We make household floor-care appliances and sell them through retail chains. Our customers want a round, camera-guided robot vacuum cleaner that cleans a flat while they are out and returns to the charging dock we already sell.

1. Volume is 300,000 a year. It is a middle-priced product, so cost matters, but not at the expense of returns.
2. It passes between chair legs 400 mm apart, can turn on the spot there, and fits under furniture with 105 mm clear. It weighs at most 4.5 kg and is carried in one hand.
3. It cleans hard floors and short carpet at 0.3 m/s, crosses sills and rug edges up to 8 mm high, and does not drive down stairs.
4. It runs for 1.2 hours on a charge at a mean draw of 21 W, from a 14.4 V pack.
5. It holds a pressure difference of 0.01 bar between inlet and exhaust while cleaning, filters the exhaust, and holds 0.2 kg of dirt.
6. It reaches dirt along skirting boards.
7. It notices contact from the front and from either side.
8. It uses our dock. This gives 21 V at 1.25 A through two sprung contacts, 72 mm apart and 47 mm behind the robot's front edge, which reach flat pads 8 to 13 mm above the floor. The dock's infrared beam fills the height from 60 to 100 mm, and the robot must see it from any heading.
9. The owner empties it, changes the filter and clears hair from whatever lifts the dirt, all without tools.
10. A service centre exchanges the battery, the wheel drives and the cleaning unit with hand tools and no soldering.
11. The housing round the battery and charger meets UL 94 V-0.
12. We have a mould shop, a paint line and assembly lines. Our suppliers cover sheet metal, castings, machined and headed parts, springs, extrusions, rubber, foam, motors and circuit boards.

---

## What a 400 mm gap and an 8 mm sill ask

I take 3.9 kg as the working mass, which is 38 N. The load cases are:

- **Sill:** a 72 mm wheel climbing 8 mm has its load 22.6 mm behind the edge (√(36² − 28²)). If the two wheels carried all the weight, each would need 19 N × 22.6 mm = 0.43 N·m.
- **Jam:** at 0.5 N·m per wheel the robot pushes with 2 × 0.5 / 0.036 = 28 N. The cleaning head and anything on top must stand that, which is still to be worked out for the head's links and the turret's screws.
- **Knock:** 3.9 kg at 0.3 m/s carries 0.18 J.
- **Energy:** 21 W for 1.2 h is 25.2 Wh. Four cells of 1,800 mAh hold 25.9 Wh.

## Layout choices

| Chosen | Alternative | Why it loses |
|---|---|---|
| Round body, 350 mm, driven wheels on the centre line, front caster | Square front, equally wide | Its corners sweep a 495 mm circle, so it cannot turn in the gap |
| Two rubber rollers and a 10 W fan | Fan alone, about 100 W | The pack lasts 16 minutes |
| Wheel motor on the suspension pivot | Motor in line with the axle | The head's frame starts 6.6 mm inboard of the tyre |
| Fan in the bin, behind the filter | Fan in the chassis | Adds an air joint that is broken at each emptying; mine costs two electrical contacts |
| One beacon receiver in a turret | Receivers round the body | Needs several, with seams between them; the turret costs 9 mm of height, which I have |

The head fills the middle, the battery and caster lie ahead of it, and the bin lies behind. The main board lies on the chassis deck. The camera above it looks forward and 30° up through a sloped window.

## Wheels that follow the floor

Each wheel sits on an arm that is also its gearbox. The motor lies in a sleeve on the pivot, 60 mm ahead of the axle, and the sleeve turns in the frame as the bearing. The arm drops 30°, about 30 mm at the wheel. A spring pulls with an estimated 26 N on a 22 mm lever, which presses the tyre down with 26 × 22 / 60 = 9.5 N. The remaining load goes to the arm's stop. A switch reports the drop.

The cleaning head floats 5 mm up and down on four 26 mm links. An 8 mm sill lifts its skids by more than that, so the body rises the last 2.6 mm and the sprung wheels keep touching the floor. With rigid axles they would lift off.

## Torque, axis by axis

| Axis | Need | Motor and gears give |
|---|---|---|
| Wheel | 0.43 N·m; 80 rpm for 0.3 m/s | 10 W at 8,300 rpm = 11.5 mN·m; × 64 × 0.8 = 0.59 N·m, capped at 0.5 by the driver; up to 130 rpm |
| Rollers, together | 0.08 N·m, estimated | 15 W at 11,000 rpm = 13 mN·m; × 8.4 × 0.85 = 0.09 N·m |
| Side brush | 0.03 N·m, estimated | 2 W at 6,000 rpm = 3.2 mN·m; × 20 × 0.85 = 0.05 N·m |
| Fan | 5 mN·m, estimated | 10 W at 18,000 rpm = 5.3 mN·m |

The weakest link in the wheel drive is the last 12-tooth acetal pinion. At 0.5 N·m it carries 39 N, which is 39 / (4 × 0.8 × 0.3) = 41 MPa at the tooth root. A stalled motor would exceed that, so the driver limits its current to 0.77 A and the wheel to about 0.5 N·m. Acetal yields at about 65 MPa; the tooth's fatigue life has yet to be calculated. The wheel's journal runs in a bronze bush 8 mm long. At 19 N on the tyre the bush sees about 27 N, or 0.3 MPa; traction and the tooth force at most double that.

## From floor to exhaust

The rollers are 166 mm long and 30 mm over their vanes, on centres 32 mm apart, so the vane tips clear by 2 mm. Curved spokes let them give round large debris. One has a square drive and the other a hexagon, so they cannot be swapped.

A duct leads from the head to the bin. Its rubber lip reaches 6 mm past the bin's inlet above and below, and still covers it when the head floats by 5 mm. Air then passes the filter, the 50 mm impeller and a grille at the rear left. The tip speed is π × 0.05 × 300 = 47 m/s, from which I estimate 1.2 kPa blocked and 1 kPa at work.

The side brush sits at the front right. Its 70 mm arms reach 2 mm past the body's right flank and 41 mm past the rim diagonally. Its lower bearing is only 3.9 mm long. That leaves room for a 3 mm deep square drive and a sunk screw in a hub that ends, with the rubber round it, 8.4 mm above the floor. A bearing 2.5 mm longer would put the hub at 6 mm, in the way of an 8 mm sill.

## Feeling furniture, finding the dock

The bumper is one floating shell on two sprung levers, each with a light barrier. It gives 5 mm backward and 3.5 mm sideways. Its two pegs rest in notches with 30° flanks, so a side push also moves it back 2 mm. Pads on the chassis take hard knocks.

The turret's lens looks out between 85 and 88 mm, above everything but its own cap, and turns light from all sides down onto the receiver. The charging pads lie 10.6 mm above the floor.

## Materials and processes at 300,000 a year

This volume pays for hardened moulds, so nearly every plastic piece is injection moulded, with drafted walls and bosses for thread-forming screws.

| Pieces | Material | Process |
|---|---|---|
| Chassis, inner cover, bottom plate, battery door | PC-ABS V0 | Moulded |
| Bumper's rim, skirt and strip, guards, handle, bin, faceplate | PC-ABS | Moulded; faceplate painted |
| Console, camera window, buttons | PC V0 | Moulded, optical faces polished |
| Bumper window, lens, roller guard, filter lid | PC | Moulded, optical faces polished |
| Wheel frames, head frame | PA6-GF30 V0 | Moulded |
| Arms, hood, impeller | PA6-GF30 | Moulded |
| Gears | Acetal and PA6 | Precision moulded |
| Wheels; tyres; roller tubes | ABS; TPE; TPE | Moulded, tyres over the wheels |
| Roller spokes | TPE | Extruded and cut |
| Motor pinions | Brass | Turned and hobbed |
| Contact leaves and pads | Bronze, brass | Stamped and plated |
| Roller axles; caster stem | Stainless; steel | Sawn; cold headed |
| Bin and filter gaskets | Foam | Die cut |

Motors, bushes, battery, sensors, camera module, filter and screws are bought.

## Leads, assembly and service

The wheel modules and the head carry spring contacts that meet the main board as they are screwed in. The wheel motor's lead leaves 9 mm off the pivot axis, through a slot in which it swings. The turret's lead has slack for the bumper's travel and its own socket underneath.

The modules are built aside. Sensors, caster, levers and boards go into the chassis, then the head, wheels and brush drive from below. The inner cover, handle, buttons, console and guards follow, then bumper, bottom plate, battery, side brush and faceplate. The bin slides in just before the inner cover goes on.

For service, nine screws free the side brush, battery door and bottom plate. A wheel module then has three screws and the head four.

## Check against the brief

| Need | Verdict |
|---|---|
| 400 mm gap | Met: 350 mm body, 352 mm with the brush; turning there, the brush bends against the legs |
| 105 mm height | Met: 91 mm |
| 4.5 kg, one hand | Met if the 3.9 kg working mass holds, which the sum of the pieces must confirm; the folding handle and its pins are to be tested with a jerk |
| 0.3 m/s | Met on hard floors: 0.49 m/s at 130 rpm; carpet to be tested |
| 8 mm sill | Torque suffices; the bottom plate clears 10 mm and the side brush's hub 8.4 mm, so a sill met obliquely from the right passes under both; it bends the brush's arms and, until the caster climbs, pinches their 3 mm in the 2 mm left under the plate; oblique crossings and grip to be tested |
| Stairs | Cliff sensors look 22 mm ahead of the trailing caster wheel, 10 mm just after reversing; braking from 0.3 m/s takes at least 9 mm at a grip of 0.5, which after reversing leaves 1 mm, or 3 ms, to react; the controller must therefore hold 0.1 m/s until the caster has swung round, as braking then takes only 1 mm and leaves 9 mm, or 90 ms, to react; to be tested |
| 1.2 h at 21 W | A new pack lasts 1.23 h at 21 W, and about 1 h at 80% capacity; that the mean stays at 21 W isn't shown, as the loads above take 11 W at the rollers and 9.4 W at the fan before any losses, and so more than 21 W with them; the mean must be worked out, and a larger pack fitted if it is higher or if a worn one must last 1.2 h too, which is to be asked of the buyer |
| 0.01 bar | To be tested: the estimated 1 kPa is just the need, and the motor's torque is only 6% above its estimate; if it falls short, the fan needs a faster and stronger motor. The exhaust is filtered, as all air passes the filter before the fan |
| 0.2 kg of dirt | Missed with a level fill: of about 0.46 l of room some 0.35 l lies below the filter, and 0.35 l × 0.5 kg/l = 0.175 kg; the inlet starts 8 mm lower still. Filter and inlet must move up, or the bin must grow; fluff fills it sooner |
| Skirting boards | Reached on the right side only, and only while the robot runs within 2 mm of the board, which is to be tested; a room's corner keeps about 30 mm unswept |
| Contact | Travel provided; switching at oblique hits to be tested |
| Dock | Pads met: 72 mm apart, 47 mm behind the front edge, 10.6 mm above the floor; beacon range to be tested |
| Owner's care | Met: bin, filter lid and roller guard open by hand |
| Service | Met; the right wheel needs the brush drive out first |
| V-0 housing | Met by the housing's own pieces, provided that each resin holds V-0 at its piece's thinnest wall: chassis, inner cover, bottom plate and battery door are V-0, and so are the console that closes the camera's opening over the board, the camera window, the buttons and the wheel and head frames under the deck's openings, where plain PC and PA6-GF30 would leave gaps in the rated housing. These grades cost more, and must hold the rating at 1 mm in the buttons, 1.2 mm in the camera window and the head frame, 1.4 mm in the wheel frames and 1.5 mm in the console. Beside each wheel frame the deck's opening runs on for 11.5 mm over the moving arm, which is plain PA6-GF30; whether the housing may stay open there is still to be settled with the test house |
| Cost | Not costed |

The two rearmost cover screws stand 148.8 mm from the centre, where their heads would run 1.3 mm into the faceplate's rim. The rim therefore has a notch 6 mm wide over each.

design.py (build123d, millimetres) builds the pieces and their assembly, and ends with product, the parts list, where each made piece names the folder of its shop programs. Part 1 of 4:

FILE: design.py
"""Round camera-guided robot vacuum cleaner. The front is -y, the robot's left is +x.
Pieces that stand across the robot are drawn lying down: their x, y, z are the robot's y, z, x."""
import math
from functools import cache

from build123d import *


DRAFT = 0.6  # degrees, on moulded walls over 3 high
WALL = 2.5
PILOT, CLEAR, BOSS = 1.7, 2.5, 5            # for 2.2 thread-forming screws
BIG_PILOT, BIG_CLEAR, BIG_BOSS = 2.3, 3.3, 6.5  # for 2.9 thread-forming screws
PRESS, FIRM_PRESS = 0.02, 0.04              # interference in brittle and in tough materials
LEAD_IN = 0.4                               # chamfer at the mouth of a bore

# Rim, bumper and turret
BODY_R, HEIGHT = 175, 91
RIM_R, RIM_IN, RIM_TOP = 171.4, 154, 82
RIM_OUTSIDE = [(171.3, 74.5), (165.5, 80), (155.5, RIM_TOP), (154.1, 81.2)]
RIM_INSIDE = [(156, 79.6), (164.5, 77.9), (169.3, 73.4)]
GUARD_INSIDE = [*RIM_INSIDE[:2], (168.5, 74)]
BAND_R, BAND_LOW, BAND_TOP = 171.7, 42, 72.3
SKIRT_LOW, STRIP_LOW, STRIP_PLATE, STRIP_IN = 21.5, 16, 19.6, 163
RIM_REBATE = [(168, BAND_TOP), (170.5, BAND_TOP), (170.5, BAND_TOP + 1), (168, BAND_TOP + 1)]
BUMPER_END, BUMPER_END_ANGLE, BUMPER_GAP, BUMPER_TRAVEL = (154, -4), 31, 7, 5
STRIP_SCREW_R, STRIP_SCREW_ANGLES, STRIP_TAB_R, STRIP_TAB_ANGLES = 169.6, (-83.5, -69, -55, -24, -3), 156.5, (-90, -62, -16)
GUIDE_PEG, GUIDE_PEG_D, GUIDE_FLANK, BUMPER_SWAY = (156, -14), 5, 30, 3.5  # the bumper also gives sideways, and the flanks centre it again
FRONT_STOP_ANGLES, SIDE_STOP_ANGLES = (-90, -68), (-36, -10)
TURRET, TURRET_D, TURRET_SCREW_X, TURRET_SEAT = (0, -160.5), 18, 4.3, 80.1
RELEASE_END, RELEASE_END_ANGLE, RELEASE_LOW, RELEASE_TRAVEL = (37, 150), 58, 67, 3
GUARD_LOW, BIN_SEAM_ANGLE, BIN_SEAM_Z = 23.4, 47, 68
GUARD_SCREW_R, GUARD_SCREW_ANGLES, GUARD_PEG = 165.4, (14, 41), (64, 146)

# Top
FACE_R, FACE_TOP, FACE_UNDER, COVE, COVE_END = 148, 82, 79, 11, -111
CONSOLE_X, CONSOLE_FRONT, CONSOLE_REAR, CONSOLE_CORNER, CONSOLE_TOP = 63.6, -95, 66, 45, 79.5
RAMP_Y, WINDOW_X, WINDOW_Y, WINDOW_Z, WINDOW_LENGTH, WINDOW_SLOPE = -31, 23, 10, 67.5, 40, 11.3
BUTTON_Y, BUTTON_X, START_D, SMALL_D, BUTTON_TOP, BUTTON_TRAVEL = -60, 35, 34, 13, 80.3, 0.8
HANDLE_REAR, HANDLE_TOP, HANDLE_PIVOT, HANDLE_SWING = -110, 81, (-129, 72), 75
TROUGH_RUN, TROUGH_R, BUTTON_DISH = 7, 9, 0.4  # the scoop behind the handle; the small buttons' hollow
COVER_Z, COVER_TOP, POCKET_Z, WELL_Z = 74, 77, 63.8, 54.8  # inner cover
HANDLE_PIN_X, HANDLE_PIN_LENGTH = 57, 12
HOOK_ANGLES, HOOK_Z, HOOK_BARB = (-56, -12, 36), 69.5, 0.75  # faceplate hooks

# Chassis and underside
CHASSIS_R, CHASSIS_LOW, DECK, DECK_TOP, TRAY, TRAY_TOP = 162, 22, 58, 61.5, 28, 31
CHASSIS_WALL, CHASSIS_REAR, BAY_X, BAY_Y, RAIL_END = 3.2, 112, 105, 64.2, 128.5
FLOOR, FLOOR_TOP, FLOOR_R, FLOOR_RISE, FLOOR_NOSE_R, HEAD_BAY_FRONT = 10, 13, 146, 11, 161, -28
WELL_X, WELL_FRONT, WELL_REAR, BATTERY_TOP, BATTERY_KEY_X = 65, -88, -42, 51.9, 20
COVER_SCREWS = [(121, -77), (141, -25), (141.5, 22), (131, 50), (96.5, 54), (96.5, -45)]
TALL_SCREW, HANDLE_SCREW = (114.5, 95), (50, -121)
PLATE_SCREWS, PLATE_MIDDLE_SCREW, DOOR_SCREW, SEAT_Z = [(118, 85), (24, -103)], (20, -33.4), (52, -97), 15.6
PAD_AT, PAD_SIZE, PAD_Z, PAD_T = (36, -128), (15, 17), 11, 0.4
PAD_FACE, PAD_LEG = PAD_SIZE[1] - 3.2, (4, 6)
CLIFFS = [(152, -74), (154.3, -5), (152, 30)]  # radius, angle
PROXIMITY_ANGLES, PROXIMITY_Z = (-77, -61.5, -24), 62
TRACKER, TRACKER_EAR, TRACKER_Z, SPEAKER = (88, -102), 15, 40, (0, -105)
LEVER_PIVOT, LEVER_ANGLE, LEVER_Z, LEVER_ELBOW_R, LEVER_NOSE_R, LEVER_SEAT_R = (121, -91), -48, 65, 149, 165.4, 128
LEVER_LENGTH, LEVER_FLAG, LEVER_SWING = 45, 7, (-0.7, 9)
LEAF_T, LEAF_W, LEAF_FOOT, LEAF_RUN, LEAF_TIP, LEAF_BENDS, LEAF_R = 0.3, 6, 5, 16.55, 5.5, (20, 45), 1
LEAF_FREE, LEAF_HEIGHT = 5, 6.1  # a leaf is drawn as it sits; free, its first bend is 5 degrees more and it stands 1.4 higher
BATTERY_LEAVES, BIN_LEAVES = [(30, -58), (30, -72)], [(53, 117), (70, 117)]

# Boards
BOARD_X, BOARD_FRONT, BOARD_REAR, BOARD_Z, BOARD_T = 92, -91, 60, 63, 1.6
GUARD_SCREWS, BOARD_SCREW, CAMERA_SCREW = [(52, -79), (-52, -79), (52, -33), (-52, -33), (0, -80)], (86, 52), (20, 55.5)
BOARD_RESTS = [(86, -8), (17, -42)]
CAMERA, CAMERA_TILT, CAMERA_BOARD, CAMERA_BOARD_Z, HEADER = (0, 44.5, 69), 30, (46, 34, 60), 67.6, (33, 45)  # the connector pair stacks 3 high
CAMERA_SOCKET, SPACER_FLOOR = (11.5, 46), 1.3
KEYPAD_Z, KEYPAD_TOP, MAT_TOP, PLUNGER_TIP = 70.6, 72.1, 73.3, 69.95
PLUGS_ABOVE = {"front": (77, -87.4), "pair": (65, -76), "side": (88.5, -68), "rear": (88.5, 40), "bin": (60, 46)}  # all but the last on both sides
PLUGS_BELOW, BATTERY_PLUG = {"brush": (-80, -82), "tracker": (78, -82)}, (50, -65)  # the battery's two plugs go in sideways, within the deck
MODULE_PLUGS = {"left wheel": (74.5, -62), "right wheel": (-74.5, -62), "head": (-34, -24)}  # spring contacts that meet the board as a module goes in
PLUG_SEAT, PLUG_TAIL, PLUG_PITCH, PLUG_WINDOW = 57.75, 5, 2.54, (5.6, 14)
BEACON_SOCKET, BEACON_WINDOW, BEACON_NOTCH_X = (21, -151), (10.6, 5.2), 11

# Wheel modules: points are (y, z), layers are x
TRACK, TYRE_D, TYRE_W, TYRE_LUGS, WHEEL_RIM_D = 235, 72, 16, 18, 61
PIVOT, AXLE, ARM_DROP = (-60, 32), (0, 36), 30
ARM_IN, ARM_FLOOR, ARM_LID, ARM_OUT, MOTOR_SEAT = 127, 129, 141.4, 143.2, 126.5
WHEEL_BUSH, BUSH_FLANGE = (10.03, 13, 8), (16, 1.5)  # bore, diameter, length; diameter, thickness
FRAME_IN, FRAME_PLATE, FRAME_OUT, TUBE_END, SLEEVE_D = 105.5, 107.7, 126.5, 81, 33
HORN_R, HORN_ANGLE, HORN_D, SPRING_X, SWITCH_X = 22.5, 105, 5.5, 132.5, 116
POST_D, POST_TOP = 4.6, SPRING_X + 3.6
ARM_SCREWS, SWITCH_SCREWS = [(-46, 48.2), (-36, 15.3), (16, 30.2)], [(-47.3, 52.6), (-47.3, 59.1)]
WHEEL_SCREWS = [(98, -84.3), (113, -84.3), (118, 45.5)]  # (x, y)
# Spur stages: module, pinion's teeth, wheel's teeth, pinion's profile shift
WHEEL_STAGES = [(0.6, 10, 30, 0.4), (0.6, 12, 36, 0.3), (0.8, 12, 32, 0.3), (0.8, 12, 32, 0.3)]  # 64:1
HEAD_STAGES, ROLLER_TEETH = [(0.6, 10, 42, 0.4), (0.8, 12, 28, 0)], 24  # 8.4:1
BRUSH_STAGES = [(0.6, 10, 42, 0.4), (0.6, 10, 48, 0.4)]  # 20:1
MOTOR_D, MOTOR_SHAFT, MOTOR_HOLES, PINION_W = 27.7, 2.3, 16, 4  # size 385 motors: M2.5 holes 16 apart
PINION_BORE, TERMINAL_R, ENCODER_D, ENCODER_BORE = MOTOR_SHAFT - PRESS, 9.5, 25, 4
MOTORS = {"Wheel": (MOTOR_D, 37.8, 6.8, 7), "Head": (MOTOR_D, 37.8, 10.2, 0), "Brush": (24.4, 25, 6.6, 0), "Fan": (28, 25, 9, 0)}  # can, length, shaft, tail shaft
MOTOR_BOSS, SMALL_MOTOR_BOSS = (10, 2.5), (8, 1.6)  # the front bearing's boss, which centres a size 385 motor, and the brush motor's

# Cleaning head: points are (y, z)
ROLLERS, ROLLER_D, ROLLER_TUBE_D, ROLLER_BORE, ROLLER_LENGTH, ROLLER_X, ROD_D = [(6, 16), (38, 15.2)], 30, 24, 20, 166, 3, 6
VANES, VANE_TWIST, SPOKES = 8, 36, 5
PEG_LAND, PEG_END, PEG_TAPER, HUB_DISH = 4.5, 10, 7, 0.5  # a tapered peg and a dished flange let a roller tilt out, idle end first
HEAD_MOTOR, HOOD_SCREWS, HOOD_LOW, HOOD_TOP = (-20, 35.5), [(-13.5, 13), (53, 31)], 7.5, 34.4
CASE_IN, CASE_FLOOR, CASE_LID, HEAD_SIDE, END_X = -84.8, -86.8, -95.5, 97.3, 90
ROLLER_BUSH, BUSH_BOSS_D, BUSH_LIP = (12.03, 15, 4), 18.4, 0.9  # bore, diameter, length
HEAD_FRAME_X, HEAD_FRAME_FRONT, HEAD_FRAME_REAR, HEAD_FRAME_LOW, HEAD_SCREWS = 102.9, -39.3, 63.9, 18, [(74, -45), (110, 57)]
LINK_PIVOTS = [(0, 45), (20, 24)]  # one link above the other, so that the head stays level as it floats
LINK_LENGTH, LINK_W, LINK_X, LINK_T, HEAD_FLOAT = 26, 7, 97.6, 2.6, 5
LINK_PIN, HEAD_FRAME_DRAFT = 5, 0.5  # the pin is pressed in until the ram meets the frame
DUCT_X, DUCT_TOP, DUCT_MOUTH, DUCT_SCREW, THROAT_SENSOR = 56, 50, 60, (62, 22), (31, 42)
TUNNEL_Y, TUNNEL_Z, TUNNEL_SIZE = 34, 42, (108, 12)
SEAL_SEAT, SEAL_LIP, SEAL_PRESS = 4, 6.5, 0.6
GUARD_HINGE, GUARD_Z, GUARD_TOP, GUARD_LATCH_X, GUARD_CATCH_Z = (-19.5, 10.6), 5, 7.3, 76, 21
GUARD_NOSE, GUARD_KNEE, GUARD_DIP, SKID_Z, GUARD_LIP_Y = (-27, 13), -18, 5.6, 0.4, 64.5

# Side brush and caster
BRUSH, BRUSH_R, BRUSH_ANGLE, BRUSH_SLOPE, TUFT_ROOT = (-107, -100), 70, 40, 27, 38
BRUSH_MOTOR, BRUSH_EARS, BRUSH_SCREWS = (-80, -101), [(-72, -118), (-127, -86)], [(-73.5, -96.3), (-91, -91.5)]
BRUSH_LOW, BRUSH_LID, BRUSH_PLATE, BRUSH_TOP = 18.4, 20.2, 27.8, 30.2
CASTER, CASTER_D, CASTER_W, CASTER_TRAIL, STEM_D, STEM_TOP = (0, -130), 22, 18, 6, 4, 50
CASTER_RIM, CASTER_RAMP = 7.5, [(-19.4, 13.5), (-5.8, 5)]  # the ramp leads a sill to the wheel
CASTER_NECK, STEM_SEAT, STEM_COLLAR, STEM_CHAMFER = 4, 8, (7, 1.5), 0.8  # the stem turns in a deep socket and carries the load on its tip
STEM_GROOVE, GROOVE_D, GROOVE_W, GRIP_D, GRIP_WIRE = 12, 3.1, 0.9, 4.25, 0.4  # the grip ring is drawn as it sits, sprung into the socket; the stem turns within it

BIN_X, BIN_FRONT, BIN_FLOOR, BIN_TOP, BIN_PLATE, BIN_WALL = 104.4, 66, 12.3, 63.8, 66, 3
GRILLE_ANGLES, GRILLE_Z, GRILLE_PITCH, GRILLE_SLOTS = (49, 67), 28.5, 4.2, 7
FILTER_BOX, FILTER_Z, PLENUM_Z, PLEATS = (-88, 22, 84, 126), 46, 58, 22
FAN, FAN_D, FAN_BLADES, VOLUTE_Z, VOLUTE_GROWTH, IMPELLER_Z = (68, 110), 50, 9, 43, 5, 4.4
DOOR_X, DOOR_SEAT, LINTEL_Z, FILTER_INSET, FOAM = 94, 71, 56.3, 3, 4
BIN_SCREWS, BIN_PADS = [(-DOOR_X, 76.5), (DOOR_X, 76.5), (-48, 148), (36.2, 143)], [(53, 138), (70, 138)]
DOOR_HINGE, DOOR_CATCH_Y, DOOR_CATCH_Z, LID_HINGE = (67.6, 62.1), 81, 17.2, (23, BIN_SEAM_Z)
STRIKE_FOOT, STRIKE_LAND, STRIKE_W = 14, 0.8, 10  # the door's catch swings in low, and climbs a ramp through the sill
RELEASE_STEM, LATCH_Y, LATCH_SPRING, LATCH_FLOOR = (18, 159.5), 143, (0, 150), 52
LATCH_HOOK, LATCH_RAMP, LATCH_PIN_D, LATCH_PIN_END = 6.5, 30, 4, 49


# ---------------------------------------------------------------- sketches and features
def polar(r, angle, centre=(0, 0)):
    return (centre[0] + r * math.cos(math.radians(angle)), centre[1] + r * math.sin(math.radians(angle)))


def heading(a, b):
    return math.degrees(math.atan2(b[1] - a[1], b[0] - a[0]))


def meet(a, ra, b, rb, side):
    """The point ra from a and rb from b, left (1) or right (-1) of the line from a to b."""
    d = math.dist(a, b)
    return polar(ra, heading(a, b) + side * math.degrees(math.acos((ra * ra + d * d - rb * rb) / (2 * ra * d))), a)


def both(*points):
    """Each point and its mirror image in the robot's middle plane."""
    return [(s * p[0], *p[1:]) for p in points for s in (1, -1)]


def lean(depth):
    """How far a drafted wall moves over that depth."""
    return depth * math.tan(math.radians(DRAFT))


def rect(x0, x1, y0, y1, r=0):
    with BuildSketch() as sketch:
        with Locations(((x0 + x1) / 2, (y0 + y1) / 2)):
            RectangleRounded(abs(x1 - x0), abs(y1 - y0), r) if r else Rectangle(abs(x1 - x0), abs(y1 - y0))
    return sketch.sketch


def pads(points, w, h, r=0, angle=0):
    with BuildSketch() as sketch:
        with Locations(*points):
            RectangleRounded(w, h, r, rotation=angle) if r else Rectangle(w, h, rotation=angle)
    return sketch.sketch


def discs(points, d):
    with BuildSketch() as sketch:
        with Locations(*points):
            Circle(d / 2)
    return sketch.sketch


def disc(d, at=(0, 0)):
    return discs([at], d)


def poly(*corners):
    """A polygon; a corner (x, y, r) is rounded."""
    area = sum(a[0] * b[1] - a[1] * b[0] for a, b in zip(corners, corners[1:] + corners[:1]))
    with BuildSketch() as sketch:
        Polygon(*[c[:2] for c in (corners if area > 0 else corners[::-1])], align=None)
        for x, y, r in (c for c in corners if len(c) > 2):
            fillet(sketch.vertices().sort_by_distance((x, y, 0))[0], r)
    return sketch.sketch


def evenly(*corners):
    """A polygon from its half on the +x side."""
    return poly(*corners, *[(-c[0], *c[1:]) for c in corners[::-1] if c[0]])


def bars(lines, w):
    """Straight strips of width w, each from a point to a point."""
    with BuildSketch() as sketch:
        for a, b in lines:
            with Locations(((a[0] + b[0]) / 2, (a[1] + b[1]) / 2)):
                Rectangle(math.dist(a, b), w, rotation=heading(a, b))
    return sketch.sketch


def lobes(*circles):
    """The outline that a belt takes round the circles (centre, radius), which are listed anticlockwise."""
    pairs = list(zip(circles, circles[1:] + circles[:1]))
    ways = [heading(a, b) - math.degrees(math.acos((ra - rb) / math.dist(a, b))) for (a, ra), (b, rb) in pairs]
    with BuildSketch() as sketch:
        with BuildLine():
            for ((a, ra), (b, rb)), before, way in zip(pairs, ways[-1:] + ways, ways):
                ThreePointArc(polar(ra, before, a), polar(ra, before + (way - before) % 360 / 2, a), polar(ra, way, a))
                Line(polar(ra, way, a), polar(rb, way, b))
        make_face()
    return sketch.sketch


def sector(r0, r1, a0, a1, centre=(0, 0)):
    with BuildSketch() as sketch:
        with BuildLine():
            for r in (r0, r1):
                ThreePointArc(polar(r, a0, centre), polar(r, (a0 + a1) / 2, centre), polar(r, a1, centre))
            for a in (a0, a1):
                Line(polar(r0, a, centre), polar(r1, a, centre))
        make_face()
    return sketch.sketch


def curved(a, b, c, w):
    """A strip of width w with round ends, along the arc through three points."""
    with BuildSketch() as sketch:
        SlotArc(Edge.make_three_point_arc(a, b, c), w)
    return sketch.sketch


def flats(sides, across, at=(0, 0)):
    with BuildSketch() as sketch:
        with Locations(at):
            RegularPolygon(across / 2, sides, major_radius=False)
    return sketch.sketch


def radial(r0, r1, w, *angles):
    """Strips of width w from radius r0 to r1 at these angles, on both sides of the robot."""
    return bars([(polar(r0, b), polar(r1, b)) for a in angles for b in (a, 180 - a)], w)


def grown(sketch, by):
    with BuildSketch() as bigger:
        add(sketch)
        offset(amount=by, kind=Kind.INTERSECTION)
    return bigger.sketch


def flipped(sketch):
    """The sketch and its mirror image in the middle plane."""
    with BuildSketch() as pair:
        add(sketch)
        mirror(about=Plane.YZ)
    return pair.sketch


def prism(sketch, z0, z1, taper=None, on=Plane.XY):
    """Solids with the sketch's size at z0 that narrow toward z1 by the taper (the usual draft, if they are over 3 high)."""
    taper = DRAFT * (abs(z1 - z0) > 3.01) if taper is None else taper
    base = Plane(origin=(0, 0, z0), z_dir=(0, 0, z1 - z0))
    solids = [Solid.extrude(face.moved(Pos(0, 0, z0)), (0, 0, z1 - z0)) for face in sketch.faces()]
    if taper:
        solids = [s.draft([f for f in s.faces() if abs(f.normal_at().Z) < 0.5], base, taper) for s in solids]
    return [s.moved(on.location) for s in solids]


def pad(sketch, z0, z1, taper=None, on=Plane.XY):
    """Extrudes the sketch from z0 to z1, with draft."""
    add(prism(sketch, z0, z1, taper, on))


def pocket(sketch, z0, z1, taper=None, on=Plane.XY):
    """Cuts the sketch from its mouth at z0 to its floor at z1, with draft."""
    add(prism(sketch, z0, z1, taper, on), mode=Mode.SUBTRACT)


def holes(points, d, z0, z1, on=Plane.XY):
    pocket(discs(points, d), z0, z1, 0, on)


def ring(profile, a0=0, a1=360, at=(0, 0)):
    """The profile (r, z) revolved about an upright axis."""
    return Solid.revolve(Plane.XZ * poly(*profile).face(), a1 - a0, Axis.Z).moved(Location((*at, 0), a0))


def bores(points, d, mouth, floor, on=Plane.XY):
    """Holes with a lead-in at their mouth."""
    step = math.copysign(LEAD_IN, floor - mouth)
    profile = [(0, mouth), (d / 2 + LEAD_IN, mouth), (d / 2, mouth + step), (d / 2, floor), (0, floor)]
    add([ring(profile, at=p).moved(on.location) for p in points], mode=Mode.SUBTRACT)


def turn(profile, a0=0, a1=360, at=(0, 0), mode=Mode.ADD):
    add(ring(profile, a0, a1, at), mode=mode)


def blend(*levels):
    """A ruled loft through (sketch, z) or (sketch, plane) levels."""
    return Solid.make_loft([((Pos(0, 0, z) if isinstance(z, (int, float)) else z) * s).face().outer_wire() for s, z in levels], ruled=True)


def teeth(module, count, shift):
    """Involute teeth of 20 degrees, the first along +x, thinned for a backlash of 0.15 x module in each pair."""
    pitch, pressure = module * count / 2, math.radians(20)
    base, tip, root = pitch * math.cos(pressure), pitch + module * (1 + shift - 0.1 * (shift > 0)), pitch - module * (1.25 - shift)
    involute = lambda a: math.tan(a) - a
    half = lambda r: math.degrees((math.pi / 2 + 2 * shift * math.tan(pressure) - 0.075) / count + involute(pressure) - involute(math.acos(min(base / r, 1))))
    start = max(base, root) if base - root > 0.15 else root
    radii = (start, start + 0.45 * (tip - start), tip)
    edges = []
    for a in (360 * k / count for k in range(count)):
        rising, falling = [polar(r, a - half(r)) for r in radii], [polar(r, a + half(r)) for r in radii[::-1]]
        gap = [falling[-1], *([polar(root, a + half(start)), polar(root, a + 360 / count - half(start))] if start > root else []), polar(start, a + 360 / count - half(start))]
        edges += [Edge.make_three_point_arc(*rising), Edge.make_line(rising[-1], falling[0]), Edge.make_three_point_arc(*falling), *map(Edge.make_line, gap, gap[1:])]
    return Sketch([Face(Wire(edges))])


def wheel_teeth(stage):
    return teeth(stage[0], stage[2], -stage[3])


def pinion_teeth(stage):
    return teeth(stage[0], stage[1], stage[3])


def span(stage):
    """The distance between the axes of a spur stage."""
    return stage[0] * (stage[1] + stage[2]) / 2


def meshed(a, teeth_a, angle_a, b, teeth_b):
    """The angle at which the gear at b meshes with the gear at a."""
    return heading(a, b) + 180 + 180 / teeth_b - (angle_a - heading(a, b)) * teeth_a / teeth_b


def phases(centres, stages, last=0):
    """The angle of each gear of a train, from the motor's pinion to the last wheel."""
    angles = [last]
    for k in reversed(range(len(stages))):
        angles.insert(0, meshed(centres[k + 1], stages[k][2], angles[0], centres[k], stages[k][1]))
    return angles


def posts(points, root, tip, big=False, cored_from=None):
    """Screw bosses from root to tip, with a blind pilot hole; a tall one is cored out from behind."""
    d, pilot, depth = (BIG_BOSS, BIG_PILOT, 10) if big else (BOSS, PILOT, 6.5)
    way = math.copysign(1, tip - root)
    pad(discs(points, d + 2 * lean(abs(tip - root))), root, tip)
    pocket(discs(points, pilot + 0.05), tip, tip - way * depth)
    if cored_from is not None:
        pocket(discs(points, d - 2.2), cored_from, tip - way * (depth + 1.2))


def fence(at, angle):
    """Two ribs that keep a leaf or a sensor from turning about its one screw."""
    return pads([polar(LEAF_W / 2 + 0.8, angle + a, at) for a in (90, -90)], 8, 1.2, 0, angle)


def catch(side_view, x, w, root, tip):
    """A snap arm or rib of width w at x, with that view from the side; its flanks are drafted from root to tip."""
    add(prism(side_view, x - w, x + w, 0, Plane.YZ)[0] & prism(rect(x - w / 2, x + w / 2, -200, 200), root, tip)[0])


def mirrored(piece, about):
    with BuildPart() as part:
        add(piece)
        mirror(about=about, mode=Mode.REPLACE)
    return part.part


# ---------------------------------------------------------------- places worked out from the sizes
O = [(0, 0)]
ARM_ANGLE = heading(PIVOT, AXLE)
ARM_GEARS = [PIVOT, polar(span(WHEEL_STAGES[0]), ARM_ANGLE, PIVOT), polar(span(WHEEL_STAGES[0]) + span(WHEEL_STAGES[1]), ARM_ANGLE, PIVOT)]
ARM_GEARS += [meet(ARM_GEARS[2], span(WHEEL_STAGES[2]), AXLE, span(WHEEL_STAGES[3]), -1), AXLE]
HORN, ANCHOR = polar(HORN_R, HORN_ANGLE, PIVOT), polar(41, 38, AXLE)
IDLER_SPAN, ROLLER_SPAN = HEAD_STAGES[1][0] * HEAD_STAGES[1][2], HEAD_STAGES[1][0] * (HEAD_STAGES[1][2] + ROLLER_TEETH) / 2
IDLERS = [polar(ROLLER_SPAN, heading(*ROLLERS) + math.degrees(math.acos((math.dist(*ROLLERS) - IDLER_SPAN) / 2 / ROLLER_SPAN)), ROLLERS[0])]
IDLERS += [polar(IDLER_SPAN, heading(*ROLLERS), IDLERS[0])]
HEAD_GEAR = meet(HEAD_MOTOR, span(HEAD_STAGES[0]), IDLERS[0], span(HEAD_STAGES[1]), -1)
HEAD_MOTOR_ANGLE = heading(HEAD_MOTOR, HEAD_GEAR) + 90
HEAD_CASE_SCREW = polar(9, HEAD_MOTOR_ANGLE + 90, HEAD_MOTOR)
LINK_STUDS = [(y + LINK_LENGTH, z) for y, z in LINK_PIVOTS]
LINK_PIN_ENDS = [round(HEAD_FRAME_X - (DECK - z) * math.tan(math.radians(HEAD_FRAME_DRAFT)), 1) for _, z in LINK_PIVOTS]
LINK_SWING = math.degrees(math.asin(HEAD_FLOAT / LINK_LENGTH))
LINK_STOPS = [polar(20, 180 + s * (LINK_SWING + math.degrees(math.asin((LINK_W / 2 + 1.5) / 20))), LINK_STUDS[1]) for s in (1, -1)]
GUARD_LATCH_Y = ROLLERS[1][0] + ROLLER_D / 2 + 5.1
BRUSH_GEAR = meet(BRUSH_MOTOR, span(BRUSH_STAGES[0]), BRUSH, span(BRUSH_STAGES[1]), 1)
BRUSH_MOTOR_ANGLE = heading(BRUSH_MOTOR, BRUSH_GEAR) + 90
STRIP_SCREWS = both(*[polar(STRIP_SCREW_R, a) for a in STRIP_SCREW_ANGLES])
REAR_SCREWS = [polar(GUARD_SCREW_R, a) for a in GUARD_SCREW_ANGLES]
TRACKER_SCREWS = [polar(TRACKER_EAR, a, TRACKER) for a in (0, 180)]
VOLUTE_SCREWS = [polar(r, a, FAN) for r, a in ((30, 155), (31, 225), (32.6, 315))]
LEVER_ELBOW = polar(LEVER_ELBOW_R, LEVER_ANGLE)
LEVER_WAY = heading(LEVER_PIVOT, LEVER_ELBOW)
BUMP_SENSOR = polar(15.3, LEVER_WAY - 90, polar(LEVER_LENGTH - 3, LEVER_WAY, LEVER_PIVOT))
LEVER_STOP = polar(4, LEVER_WAY + 90, polar(LEVER_LENGTH - LEVER_FLAG - 1.5, LEVER_WAY - LEVER_SWING[0], LEVER_PIVOT))
SWAY_BACK = round(BUMPER_SWAY * math.tan(math.radians(GUIDE_FLANK)), 1)
BIN_LEAF_Z = BIN_SEAM_Z + PAD_T + LEAF_HEIGHT
GUARD_RAMP = [(GUARD_LATCH_Y - 1.1, GUARD_CATCH_Z + 0.55), (GUARD_LATCH_Y - 0.12, GUARD_CATCH_Z - 0.14)]
BUTTONS = [(0, BUTTON_Y), *both((BUTTON_X, BUTTON_Y))]
WINDOW_PLANE = Plane((0, WINDOW_Y, WINDOW_Z), x_dir=(1, 0, 0), z_dir=(0, *polar(1, 90 + WINDOW_SLOPE)))
HOOK_RAMP = [(FACE_R + HOOK_BARB, HOOK_Z - 0.6), (FACE_R + 0.08, HOOK_Z + 0.07)]
DOOR_RAMP = [(DOOR_CATCH_Z - 0.9, -DOOR_CATCH_Y - 0.6), (DOOR_CATCH_Z - 0.12, -DOOR_CATCH_Y - 0.05)]
SEAL_LENGTH = BIN_FRONT - DUCT_MOUTH + SEAL_SEAT + SEAL_PRESS
BIN_HEEL = BIN_FLOOR + FLOOR_RISE * (RIM_R - 0.5 - FLOOR_R) / 25
COLLAR_Z = TRAY + CASTER_NECK
BOARD_TOP = BOARD_Z + BOARD_T
BOARD_POSTS = GUARD_SCREWS + both(BOARD_SCREW, CAMERA_SCREW, *BOARD_RESTS)


def motor_screws(centre, angle):
    return [polar(MOTOR_HOLES / 2, angle + a, centre) for a in (0, 180)]


# ---------------------------------------------------------------- bumper and rim
def behind_bumper(gap=0):
    """All that lies behind the bumper's slanted ends."""
    inner, outer = (polar(r, BUMPER_END_ANGLE, (BUMPER_END[0], BUMPER_END[1] + gap)) for r in (-20, 50))
    return evenly(inner, outer, (outer[0], 200))


def release_wedge(gap=0):
    """The slanted share of the rear rim that the bin's release takes."""
    return evenly(*[polar(r, RELEASE_END_ANGLE, (RELEASE_END[0] + gap, RELEASE_END[1])) for r in (-10, 50)])


def rim_profile(low, inside=RIM_INSIDE):
    """The rim's section, with its outer wall running down to low."""
    flare, lip = lean(BAND_TOP - low), COVER_TOP + 0.2
    return [(RIM_R + flare, low), *RIM_OUTSIDE, (RIM_IN, lip), (155.9, lip), *inside, (inside[-1][0] + flare, low)]


def turret_seat():
    return lobes((TURRET, 7.2), ((0, TURRET[1] + 2), 8.5))


def make_bumper_rim():
    with BuildPart() as part:
        turn(rim_profile(BAND_TOP), 170, 370)
        turn(RIM_REBATE, 170, 370, mode=Mode.SUBTRACT)  # rebate for the window
        pocket(behind_bumper(), RIM_TOP + 1, BAND_TOP - 1)
        pad(turret_seat() & disc(2 * 166.5), COVER_TOP + 0.2, RIM_TOP + 0.2)
        pocket(pads([TURRET], 13.4, 5, 2.4), COVER_TOP, TURRET_SEAT)
        holes(both((TURRET_SCREW_X, TURRET[1])), CLEAR, 79, RIM_TOP + 1)
        holes([TURRET], 3, 79, RIM_TOP + 1)
        pad(discs(both(GUIDE_PEG), GUIDE_PEG_D), 79.8, COVER_Z + 0.2)  # pegs that float in the inner cover's notches
    return part.part


def make_bumper_window():
    """The dark band: it passes infrared light to the proximity sensors."""
    inner, drift = BAND_R - WALL, lean(BAND_TOP - BAND_LOW)
    with BuildPart() as part:
        turn([(inner, BAND_LOW), (inner, BAND_LOW - 1.2), (170.4, BAND_LOW - 1.2), (170.4, BAND_LOW), (BAND_R, BAND_LOW), (BAND_R - drift, BAND_TOP),
              (170.45, BAND_TOP), (170.45, BAND_TOP + 1), (inner + drift, BAND_TOP + 1)], 170, 370)
        pocket(behind_bumper(), BAND_TOP + 2, BAND_LOW - 2)
    return part.part


def make_bumper_skirt():
    seat = BAND_LOW - 1.2
    with BuildPart() as part:
        turn([(BODY_R, SKIRT_LOW), (BAND_R, BAND_LOW), (170.45, BAND_LOW), (170.45, seat), (169.3, seat), (BODY_R - 2.4, SKIRT_LOW)], 170, 370)
        pad(discs(STRIP_SCREWS, 4.8) & disc(2 * 171.2), seat, SKIRT_LOW)
        add(ring([(169.6, SKIRT_LOW), (173.5, SKIRT_LOW), (170.3, seat), (169.6, seat)], 170, 370) & Compound(prism(radial(169, 175, 4.6, *STRIP_SCREW_ANGLES), seat, SKIRT_LOW)))
        pocket(discs(STRIP_SCREWS, PILOT + 0.05), SKIRT_LOW, SKIRT_LOW + 6)
        pocket(discs(both(*[polar(STRIP_SCREW_R - 0.4, a) for a in STRIP_SCREW_ANGLES]), 2.2), seat, SKIRT_LOW + 9)
        pocket(behind_bumper(), BAND_LOW + 1, SKIRT_LOW - 1)
    return part.part


def make_bumper_strip():
    """Its tabs hook under the chassis."""
    with BuildPart() as part:
        turn([(BODY_R, SKIRT_LOW), (STRIP_IN, SKIRT_LOW), (STRIP_IN, STRIP_PLATE), (171.9, STRIP_PLATE), (172, STRIP_LOW), (173.2, STRIP_LOW)], 170, 370)
        pad(radial(STRIP_TAB_R, 165, 12, *STRIP_TAB_ANGLES), STRIP_PLATE, SKIRT_LOW)
        pocket(brush_case_outline(BUMPER_TRAVEL + 0.2), STRIP_PLATE, SKIRT_LOW)  # room for the brush drive
        holes(STRIP_SCREWS, CLEAR, STRIP_PLATE, SKIRT_LOW)
        pocket(behind_bumper(), STRIP_LOW - 1, SKIRT_LOW + 1)
    return part.part


def make_turret_lens():
    """Its cone throws beacon light from all sides down onto the receiver."""
    r = TURRET_D / 2
    with BuildPart() as part:
        turn([(1.55, 0), (6.7, 0), (6.8, 1.8), (r, 3), (r, 5.8), (r - 1.2, 5.8), (r - 1.2, 7.3), (r - 2.4, 7.3), (1.55, 5)])
        holes(both((TURRET_SCREW_X, 0)), PILOT, 0, 4.9)
    return part.part


def make_turret_cap():
    r, high = TURRET_D / 2, HEIGHT - RIM_TOP - 6
    with BuildPart() as part:
        turn([(0, 1.5), (r - 1.15, 1.5), (r - 1.15, 0), (r + 0.2, 0), (r + 0.2, high, 0.8), (0, high)])
    return part.part


def bin_gap():
    return sector(160, 180, BIN_SEAM_ANGLE - 0.2, 100)


@cache
def make_left_guard():
    with BuildPart() as part:
        turn(rim_profile(GUARD_LOW, GUARD_INSIDE), -6, 82)
        pocket(rect(0, 190, -40, 60) - behind_bumper(BUMPER_GAP), RIM_TOP + 1, GUARD_LOW - 1)
        pocket(release_wedge(0.8), RIM_TOP + 1, BIN_SEAM_Z - 1)
        pocket(bin_gap(), GUARD_LOW - 1, BIN_SEAM_Z + 0.7)
        add(Compound(prism(discs(REAR_SCREWS, 5.4), 80, DECK_TOP)) & ring([(150, 50), (170.5, 50), (170.5, 74), (165, 79), (150, 81)]))
        pad(bars([(p, polar(170, a)) for p, a in zip(REAR_SCREWS, GUARD_SCREW_ANGLES)], 1.8), 74.6, DECK_TOP)
        pocket(discs(REAR_SCREWS, PILOT + 0.05), DECK_TOP, 75)
        pad(disc(3, GUARD_PEG), 79.5, COVER_Z + 0.2)
    return part.part


def make_right_guard():
    return mirrored(make_left_guard(), Plane.YZ)


# ---------------------------------------------------------------- faceplate, console, handle
def console_outline(more=0, front=CONSOLE_FRONT, r=0):
    return evenly((CONSOLE_X + more, front, r) if r else (CONSOLE_X + more, front), (CONSOLE_X + more, CONSOLE_REAR + more, CONSOLE_CORNER + more))


def make_faceplate():
    low = COVER_TOP + 0.2
    hook = [(FACE_R - 1.2, low), (FACE_R - 0.9, HOOK_Z - 2.4), (FACE_R - 0.1, HOOK_Z - 2.4), (FACE_R + HOOK_BARB, HOOK_Z - 0.9), *HOOK_RAMP, (FACE_R, low)]
    with BuildPart() as part:
        turn([(0, FACE_UNDER), (FACE_R - 1.9, FACE_UNDER), (FACE_R - 1.8, low), (FACE_R, low), (FACE_R - 0.05, FACE_TOP - 0.9, 0.8), (FACE_R - 14, FACE_TOP, 100), (0, FACE_TOP)])
        pad((console_outline(COVE, -160) + rect(-38, 38, 138, 160)) & disc(2 * FACE_R - 2), FACE_UNDER, low)
        add(blend((console_outline(1, COVE_END + 6, 0.5), CONSOLE_TOP), (console_outline(COVE - 4, COVE_END + 2, 4), CONSOLE_TOP + 0.8),
                  (console_outline(COVE + 0.6, COVE_END, 7), FACE_TOP + 0.2)), mode=Mode.SUBTRACT)  # coved border
        pocket(console_outline(0.4, -160), FACE_TOP + 1, low - 1)
        pocket(radial(FACE_R - 3, FACE_R + 1, 6, heading((0, 0), TALL_SCREW)), COVER_TOP, FACE_UNDER)  # notches over the rearmost cover screws
        add(blend((evenly((26, 145, 2), (46, 160, 2)), FACE_TOP - 2.8), (evenly((27, 138, 6), (59, 162, 2)), FACE_TOP + 0.2)), mode=Mode.SUBTRACT)  # finger scoop at the release
        for angle in HOOK_ANGLES:  # snap hooks that let go when it is pulled
            for a in (angle, 180 - angle):
                add(ring(hook, a - 2, a + 2) & prism(bars([(polar(FACE_R - 3, a), polar(FACE_R + 3, a))], 8), low, HOOK_Z - 3)[0])
    return part.part


def window_outline(more=0):
    return evenly((WINDOW_X + more, -more, 2 + more), (WINDOW_X + more, WINDOW_LENGTH + more, 8 + more))


def make_console():
    brim = evenly((CONSOLE_X - 1.6, RAMP_Y, 2), (CONSOLE_X - 1.6, CONSOLE_REAR - 2, CONSOLE_CORNER - 2))
    step = lambda more: evenly((29 + more, -more, 3 + more), (26 + more, 53 + more, 10 + more))
    with BuildPart() as part:
        pad(console_outline(), COVER_TOP, CONSOLE_TOP)
        chamfer(part.edges().group_by(Axis.Z)[-1].sort_by(Axis.Y)[0], 1)
        add(blend((brim, CONSOLE_TOP - 1.5), (step(1.5), 75.8), (window_outline(1.5), WINDOW_PLANE.offset(-1.5))))
        add(blend((brim, CONSOLE_TOP + 0.05), (step(0), 77.3), (window_outline(), WINDOW_PLANE)), mode=Mode.SUBTRACT)  # faceted hollow before the camera
        holes(BUTTONS[:1], START_D + 0.5, COVER_TOP, CONSOLE_TOP)
        holes(BUTTONS[1:], SMALL_D + 0.5, COVER_TOP, CONSOLE_TOP)
        pocket(evenly((7.5, 28, 5), (5.5, CAMERA[1] + 3.5, 3)), 76, 68, 0)  # the camera's aperture
        pad(discs(both((55, -86)), 3), COVER_TOP, COVER_Z + 0.3)  # locating pegs
    return part.part


def make_camera_window():
    with BuildPart() as part:
        pad(window_outline(-0.15), 0, 1.2)
    return part.part


def button(d, dish=0):
    """A key cap on z = 0 at the key mat; its flange lies under the console."""
    r, top, flange = d / 2, BUTTON_TOP - MAT_TOP, COVER_TOP - MAT_TOP
    with BuildPart() as part:
        turn([(0, 0), (1.7, 0), (1.8, top - 1.6), (r - 1.5, top - 1.6), (r - 1.4, flange - 1), (r + 1.5, flange - 1), (r + 1.5, flange), (r, flange), (r - 0.05, top, 0.6), (0, top)])
        if dish:
            turn([(0, top), (r - 1.4, top), (r - 2.4, top - dish), (0, top - dish)], mode=Mode.SUBTRACT)
    return part.part


def make_start_button():
    return button(START_D)


def make_small_button():
    return button(SMALL_D, BUTTON_DISH)


def make_handle():
    x, (y, z) = CONSOLE_X - 0.2, HANDLE_PIVOT
    under = HANDLE_TOP - 2.2
    plan = (rect(-x, x, -160, HANDLE_REAR) & disc(2 * 149)) - disc(30, (0, TURRET[1] + 1.5))
    with BuildPart() as part:
        pad(plan, under, HANDLE_TOP)
        fillet([e for e in part.edges().filter_by(Axis.Z) if abs(e.center().X) > x - 1], 2.5)
        chamfer(part.faces().sort_by(Axis.Z)[-1].edges(), 0.7)
        pad(rect(-x + 3, x - 3, HANDLE_REAR - 3, HANDLE_REAR - 1), under, under - 8)  # finger lip
        pad(pads(both((20, -124), (42, -124)), 1.4, 22), under, under - 2.5)
        for s in (1, -1):  # cheeks with the pivot holes; their heels rest in the pocket
            add(blend((rect(s * (x - 3.6), s * (x - 0.3), y - 2.6, HANDLE_REAR - 2.5), under), (rect(s * (x - 3.5), s * (x - 0.4), y - 2.5, HANDLE_REAR - 3), z - 3.4)))
            bores([HANDLE_PIVOT], 3.2, s * (x - 0.3), s * (x - 4), Plane.YZ)
    return part.part


def handle_pocket(top, more=0):
    """The pocket that the handle lies in; its rear wall is a scoop for the fingers."""
    rear, floor = CONSOLE_FRONT - 0.5 + more, POCKET_Z - more
    plan = rect(-CONSOLE_X - 0.6 - more, CONSOLE_X + 0.6 + more, -170, CONSOLE_FRONT + 5) & disc(2 * (153.3 + more))
    side_view = poly((-180, floor), (rear - TROUGH_RUN, floor, TROUGH_R + more), (rear, COVER_TOP - more / 4), (rear, COVER_TOP + 1), (-180, COVER_TOP + 1))
    return prism(plan, top, floor - 1)[0] & prism(side_view, -80, 80, 0, Plane.YZ)[0]


def guide_notch():
    """A bumper peg rests in its front corner; pushed inward, it climbs the flank."""
    (x, y), r, flank = GUIDE_PEG, GUIDE_PEG_D / 2 - 0.03, math.radians(GUIDE_FLANK)
    knee, inner, rear = x - r * math.tan(flank / 2), x - r - BUMPER_SWAY - 0.2, y + r + BUMPER_TRAVEL + 0.6
    return poly((170, y - r), (knee, y - r), (inner, y - r + (knee - inner) * math.tan(flank)), (inner, rear), (170, rear))

def make_inner_cover():
    screws, well = both(*COVER_SCREWS, TALL_SCREW), lambda more: rect(-55 - more, 55 + more, -170, -129 + more) & disc(2 * (152.8 + more))
    (pivot_y, pivot_z), pin_end = HANDLE_PIVOT, HANDLE_PIN_X + HANDLE_PIN_LENGTH
    keep_free = console_outline(COVE + 2, -170) + discs(screws + BIN_LEAVES, 8) + rect(-40, 40, 136, 170) + radial(143, 150, 12, *HOOK_ANGLES)
    ribs = (disc(2 * 143) - disc(2 * 141.6)) + (disc(2 * 120) - disc(2 * 118.6)) + (disc(2 * 110) - disc(2 * 108.6))
    ribs += radial(119, 142, 1.4, -45, -25, -5, 15, 48, 70) + radial(70, 109, 1.4, -30, -10, 10, 30, 55, 80)
    with BuildPart() as part:
        turn([(0, COVER_Z), (CHASSIS_R, COVER_Z), (CHASSIS_R, COVER_TOP - 1.8), (CHASSIS_R - 2.5, COVER_TOP), (0, COVER_TOP)])
        pocket(release_wedge(1.5) - disc(2 * 152), COVER_Z, COVER_TOP)
        pad(ribs - keep_free, COVER_TOP, FACE_UNDER)
        # handle pocket, with a well for the handle's nose and rests for its heels
        add(handle_pocket(COVER_Z, 2.2))
        pad(well(2), POCKET_Z - 2.2, WELL_Z - 2)
        pad(flipped(rect(CONSOLE_X + 1, pin_end, pivot_y - 3.5, pivot_y + 3.5)), COVER_Z, pivot_z - 3.2)
        add(handle_pocket(COVER_TOP), mode=Mode.SUBTRACT)
        pocket(well(0), POCKET_Z, WELL_Z)
        pad(pads(both((CONSOLE_X - 1.5, -117)), 5, 2), POCKET_Z, pivot_z - 3.4)
        # each pin is pressed in from outside, through the handle's cheek, to the floor of an inner ear
        pad(flipped(rect(HANDLE_PIN_X - 1.6, CONSOLE_X - 4.1, pivot_y - 3.5, pivot_y + 3.5)), POCKET_Z, pivot_z + 3.2)
        for s in (1, -1):
            bores([HANDLE_PIVOT], 3 - PRESS, s * pin_end, s * HANDLE_PIN_X, Plane.YZ)
        holes(both(HANDLE_SCREW), CLEAR, POCKET_Z, POCKET_Z - 2.2)
        # console seat, camera opening and button holes
        pocket(evenly((54, -22, 4), (54, 62, 34)), COVER_TOP, 75.7)
        pocket(rect(-33, 33, -4, 58, 8), COVER_Z, COVER_TOP)
        for points, d in ((BUTTONS[:1], START_D), (BUTTONS[1:], SMALL_D)):
            holes(points, d - 2, COVER_Z, COVER_TOP)
            holes(points, d + 3.6, COVER_TOP, COVER_TOP - 1 - BUTTON_TRAVEL)
        # ceiling of the bin's bay: side walls, guide ribs, the latch's keeper, sunk seats for the fan's contacts
        pad(flipped(rect(BAY_X + WALL + 0.5, BAY_X + WALL + 2.5, BAY_Y + 0.3, CHASSIS_REAR - WALL - 0.5)), COVER_Z, DECK_TOP + 0.5)
        pad(bars([((x, BAY_Y + 2), (x, y)) for x, y in both((101.5, 112), (82, 130)) + [(-65, 140), (-35, 142), (-12, 128), (10, 128)]], 1.6), COVER_Z, BIN_SEAM_Z + 0.3)
        pad(rect(-12, 12, LATCH_Y + 0.2, LATCH_Y + 2.6), COVER_Z, COVER_Z - 3.5)
        pad(discs(BIN_LEAVES, BOSS), COVER_TOP, FACE_UNDER)
        holes(BIN_LEAVES, PILOT, COVER_Z, FACE_UNDER)
        pocket(pads([(x, y + 1) for x, y in BIN_LEAVES], LEAF_W + 0.4, 2 * LEAF_FOOT + 3), COVER_Z, BIN_LEAF_Z)
        # sockets for the faceplate's hooks, keepers for the bump levers, reliefs over the wheels
        pad(radial(FACE_R + 0.15, FACE_R + 2.1, 10, *HOOK_ANGLES), COVER_Z, HOOK_Z)
        pocket(radial(FACE_R - 3.2, FACE_R + 0.15, 9, *HOOK_ANGLES), COVER_Z, COVER_TOP)
        pad(discs(both(LEVER_PIVOT), 7.4) - discs(both(LEVER_PIVOT), 4.2), COVER_Z, LEVER_Z + 3.3)
        pocket(pads(both((TRACK / 2 - 1.5, 0)), 24, 24), COVER_Z, COVER_TOP - 1.6)
        pocket(flipped(guide_notch()), COVER_Z, COVER_TOP)
        pocket(rect(-BEACON_NOTCH_X, BEACON_NOTCH_X, -170, -155.8), COVER_Z, COVER_TOP)  # for the turret's lead
        holes(screws, CLEAR, COVER_Z, COVER_TOP)
        holes(both(GUARD_PEG, (55, -86)), 3.2, COVER_Z, COVER_TOP)
    return part.part


# ---------------------------------------------------------------- chassis and underside
def cliff_holes(length, width):
    return bars([(polar(length / 2, b + 90, polar(r, b)), polar(length / 2, b - 90, polar(r, b))) for r, a in CLIFFS for b in (a, 180 - a)], width)


def pad_slots(points):
    """Slots that grip the legs of a contact pad."""
    return pads([(x, y + s * (PAD_SIZE[1] - PAD_T) / 2) for x, y in points for s in (1, -1)], PAD_LEG[0] - 0.04, 1)


def plug_windows():
    """Openings under the main board's sockets and lands."""
    return pads(list(MODULE_PLUGS.values()), 9, 19, 1) + pads(list(PLUGS_BELOW.values()), 17, 9, 1) + pads(both(BATTERY_PLUG), 24, 18, 1)


def bumper_stops():
    """Pads that take the bumper's knocks from the front and from each side."""
    inside = 2 * (BAND_R - WALL + lean(DECK - BAND_LOW))
    front = radial(CHASSIS_R - 1, BAND_R, 12, *FRONT_STOP_ANGLES) & disc(inside, (0, BUMPER_TRAVEL))
    side = radial(CHASSIS_R - 1, BAND_R, 12, *SIDE_STOP_ANGLES) & disc(inside, (-BUMPER_SWAY, SWAY_BACK)) & rect(0, 200, -200, 0)
    return front + flipped(side)


def make_chassis():
    plan = (disc(2 * CHASSIS_R) & rect(-200, 200, -200, CHASSIS_REAR)) - rect(-BAY_X, BAY_X, BAY_Y, 200)
    inside = (disc(2 * (CHASSIS_R - CHASSIS_WALL)) & rect(-200, 200, -200, CHASSIS_REAR - WALL)) - rect(-BAY_X - WALL, BAY_X + WALL, BAY_Y - WALL, 200)
    front_tray = evenly((76, -170), (76, -132), (60, -122), (60, WELL_FRONT - 3))
    side_tray = poly((148.3, -32), (170, -32), (170, 125), (BAY_X + WALL, 125), (BAY_X + WALL, 67), (122, 67), (148.3, 51))
    well = lambda more: rect(-WELL_X - more, WELL_X + more, WELL_FRONT - more, WELL_REAR + more, 3 + more)
    seat = lambda r: polar(r, LEVER_ANGLE)
    mouth = COLLAR_Z + STEM_COLLAR[1] + 0.5
    with BuildPart() as part:
        pad(plan + bumper_stops() + radial(CHASSIS_R - 1, 168.3, 8, *GUARD_SCREW_ANGLES), DECK, DECK_TOP, 0)
        pad((plan - inside) - rect(-BAY_X - WALL - 0.5, BAY_X + WALL + 0.5, BAY_Y, 200), DECK_TOP, COVER_Z)
        pad((plan - inside) - rect(-BAY_X, BAY_X, 0, 100), DECK, CHASSIS_LOW)
        # the bay's side walls are the rails that the bin hangs on; they run on past its centre of mass
        pad(flipped(poly((BAY_X, CHASSIS_REAR - 1), (BAY_X + 10, CHASSIS_REAR - 1), (BAY_X + WALL, RAIL_END), (BAY_X, RAIL_END))), DECK, DECK_TOP, 0)
        pad(flipped(rect(BAY_X, BAY_X + WALL, CHASSIS_REAR - 1, RAIL_END)), DECK, CHASSIS_LOW)
        pad(pads(both((BAY_X + WALL / 2, 80)), WALL - 0.9, 28), CHASSIS_LOW, FLOOR_TOP + 0.3)
        # sunk trays for the caster, the cliff sensors and the harness
        pad((grown(front_tray, 3) + flipped(grown(side_tray, 2.3))) & disc(2 * CHASSIS_R - 2) & rect(-200, 200, -200, CHASSIS_REAR - 1), DECK, TRAY)
        pad((well(3) & rect(-100, 100, -100, WELL_REAR + 2.3)) - well(0), DECK, SEAT_Z)
        # skirts under the trays keep the dirt of the wheels and the side brush from the sensors
        pad(flipped(poly((146.4, -28), (148.9, -28), (148.9, 51.4), (122.2, 67.6), (BAY_X + 1, 67.6), (BAY_X + 1, 65.1), (121.5, 65.1), (146.4, 50))), TRAY, SEAT_Z + 2.4)
        pad(flipped(poly((60, WELL_FRONT - 1), (62.6, WELL_FRONT - 1), (62.6, -120.6), (73, -127.1), (71.6, -129.3), (60, -122))), TRAY, SEAT_Z)
        # walls of the head's bay and the wheels' bays
        pad(flipped(rect(HEAD_FRAME_X + 0.2, FRAME_IN - 0.2, HEAD_FRAME_FRONT, 51)), DECK, TRAY - 4)
        pad(flipped(poly((107, -125), (109.8, -125), (109.8, -97.8), (135, -97.8), (135, -95), (107, -95))) & disc(2 * CHASSIS_R - 2), DECK, BRUSH_TOP + 2)
        pocket((front_tray + flipped(side_tray)) & inside, DECK_TOP, TRAY_TOP)
        pocket(cliff_holes(20.2, 7.3) + pads([BEACON_SOCKET], *BEACON_WINDOW), TRAY, TRAY_TOP)
        # caster socket, charging pads' pedestals, speaker seat
        pad(disc(46, CASTER) - disc(42, CASTER), TRAY, CHASSIS_LOW)
        pad(disc(12, CASTER), TRAY_TOP, mouth + 2)
        pad(disc(9, CASTER), mouth + 2, STEM_TOP + 2)
        pocket(disc(STEM_COLLAR[0] + 1, CASTER), TRAY, mouth)
        turn([(0, mouth), (STEM_D / 2 + 0.55, mouth), (STEM_D / 2 + 0.15, mouth + 0.6), (STEM_D / 2 + 0.07, STEM_TOP), (0, STEM_TOP)], at=CASTER, mode=Mode.SUBTRACT)  # with a lead-in for the grip ring
        pad(pads(both(PAD_AT), 19, 23, 2), TRAY, PAD_Z)
        pocket(pads(both(PAD_AT), 15, 19, 1), TRAY_TOP, PAD_Z + 2)
        pocket(pad_slots(both(PAD_AT)), PAD_Z, PAD_Z + 2)
        pad(disc(26.4, SPEAKER) - disc(23.2, SPEAKER), TRAY_TOP, TRAY_TOP + 3)
        pocket(disc(19, SPEAKER) - disc(46.6, CASTER), TRAY, TRAY_TOP)
        # openings over the wheels and under the board's sockets; notches for sensors, levers and the brush drive
        pocket(flipped(poly((100, -71, 3), (138, -71, 3), (138, 26), (139.5, 28), (139.5, 41, 3), (FRAME_IN - 0.2, 41), (FRAME_IN - 0.2, -42), (100, -42, 2))), DECK, DECK_TOP, 0)
        pocket(plug_windows(), DECK, DECK_TOP, 0)
        pocket(radial(158, 165, 12.6, *PROXIMITY_ANGLES), COVER_Z, PROXIMITY_Z)
        pocket(radial(157, 165, 14, LEVER_ANGLE), COVER_Z, LEVER_Z - 1.65)  # its floor carries the lever's nose
        pocket(pads([(60, BAY_Y - 1)], 10, 6) + pads([(0, -CHASSIS_R)], 2 * BEACON_NOTCH_X, 10), COVER_Z, 68)
        pocket(pads([(BEACON_NOTCH_X, -CHASSIS_R + 1)], 9, 8), CHASSIS_LOW, TRAY - 0.5)  # the turret's lead comes in here
        pocket(pads(both((94, HANDLE_PIVOT[0])), 20, 6), COVER_Z, HANDLE_PIVOT[1] - 2.5)  # way for the ram that presses the handle's pins
        pocket(brush_case_outline(0.8) - disc(2 * 157), CHASSIS_LOW - 1, BRUSH_TOP + 0.6)
        # bump levers' posts with their shoulders, stops and spring seats
        pad(discs(both(LEVER_PIVOT), 7), DECK_TOP, LEVER_Z - 3)
        pad(discs(both(LEVER_PIVOT), 4), LEVER_Z - 3, LEVER_Z + 6)
        pad(discs(both(LEVER_STOP), 3), DECK_TOP, LEVER_Z + 1.5)
        pad(flipped(bars([(seat(LEVER_SEAT_R - 1.8), seat(LEVER_SEAT_R + 6))], 9) - bars([(seat(LEVER_SEAT_R), seat(LEVER_SEAT_R + 7))], 5.5)), DECK_TOP, LEVER_Z + 3.5)
        pad(discs(both(BUMP_SENSOR), BOSS), DECK, DECK - 2.6)
        holes(both(BUMP_SENSOR), PILOT, DECK - 2.6, DECK_TOP)
        pad(flipped(fence(BUMP_SENSOR, LEVER_WAY + 90)), DECK_TOP, DECK_TOP + 1.2)
        pad(Sketch() + [fence(p, 0) for p in both(*BATTERY_LEAVES)], DECK, DECK - 0.8)
        pad(pads([(BATTERY_KEY_X, WELL_FRONT)], 2, 4), DECK, TRAY)  # the battery goes in one way only
        # bosses
        posts(both(*COVER_SCREWS), DECK_TOP, COVER_Z, cored_from=DECK)
        pad(discs(both(TALL_SCREW), 8.2), TRAY_TOP, COVER_Z)
        pad(flipped(rect(BAY_X + 1, TALL_SCREW[0], TALL_SCREW[1] - 1.2, TALL_SCREW[1] + 1.2)), TRAY_TOP, DECK)
        pocket(discs(both(TALL_SCREW), PILOT + 0.05), COVER_Z, COVER_Z - 6.5)
        pocket(discs(both(TALL_SCREW), 4.4), TRAY, COVER_Z - 8)
        posts(both(HANDLE_SCREW), TRAY_TOP, POCKET_Z - 2.2, cored_from=TRAY)
        posts(both(*PLATE_SCREWS, DOOR_SCREW), TRAY, SEAT_Z, big=True, cored_from=TRAY_TOP)
        posts(BRUSH_EARS, DECK, BRUSH_TOP, big=True, cored_from=DECK_TOP)
        posts(TRACKER_SCREWS, DECK, TRACKER_Z, cored_from=DECK_TOP)
        pad(discs(both(*WHEEL_SCREWS, *HEAD_SCREWS), BIG_BOSS), DECK_TOP, 67.5)
        holes(both(*WHEEL_SCREWS, *HEAD_SCREWS), BIG_PILOT, DECK, 67.5)
        pad(discs(BOARD_POSTS, BOSS), DECK_TOP, BOARD_Z)
        pad(discs(both(*BATTERY_LEAVES), BOSS), DECK_TOP, BOARD_Z - 0.6)
        holes(GUARD_SCREWS + both(BOARD_SCREW, CAMERA_SCREW, *BATTERY_LEAVES), PILOT, DECK, BOARD_Z)
        holes(both(*REAR_SCREWS), CLEAR, DECK, DECK_TOP)
    return part.part


def floor_profile(z, r=RIM_R, knee=FLOOR_R):
    """The underside at height z: flat, then rising toward the rim."""
    return [(0, z), (knee, z, 20), (r, z + FLOOR_RISE * (r - knee) / 25)]


def door_outline(more=0):
    return evenly((WELL_X + 1 + more, WELL_REAR + 0.5 + more, 3), (WELL_X + 1 + more, WELL_FRONT - 1 - more, 3), (59 + more, -103 - more, 4), (45 - more, -103 - more, 4), (40 - more, WELL_FRONT - 1 - more, 3))


def screw_seats(points):
    """Counterbored seats that bring the screws' heads flush with the underside."""
    pad(discs(points, 10), FLOOR_TOP, SEAT_Z)
    holes(points, 6.4, FLOOR, SEAT_Z - 2)
    holes(points, BIG_CLEAR, SEAT_Z - 2, SEAT_Z)
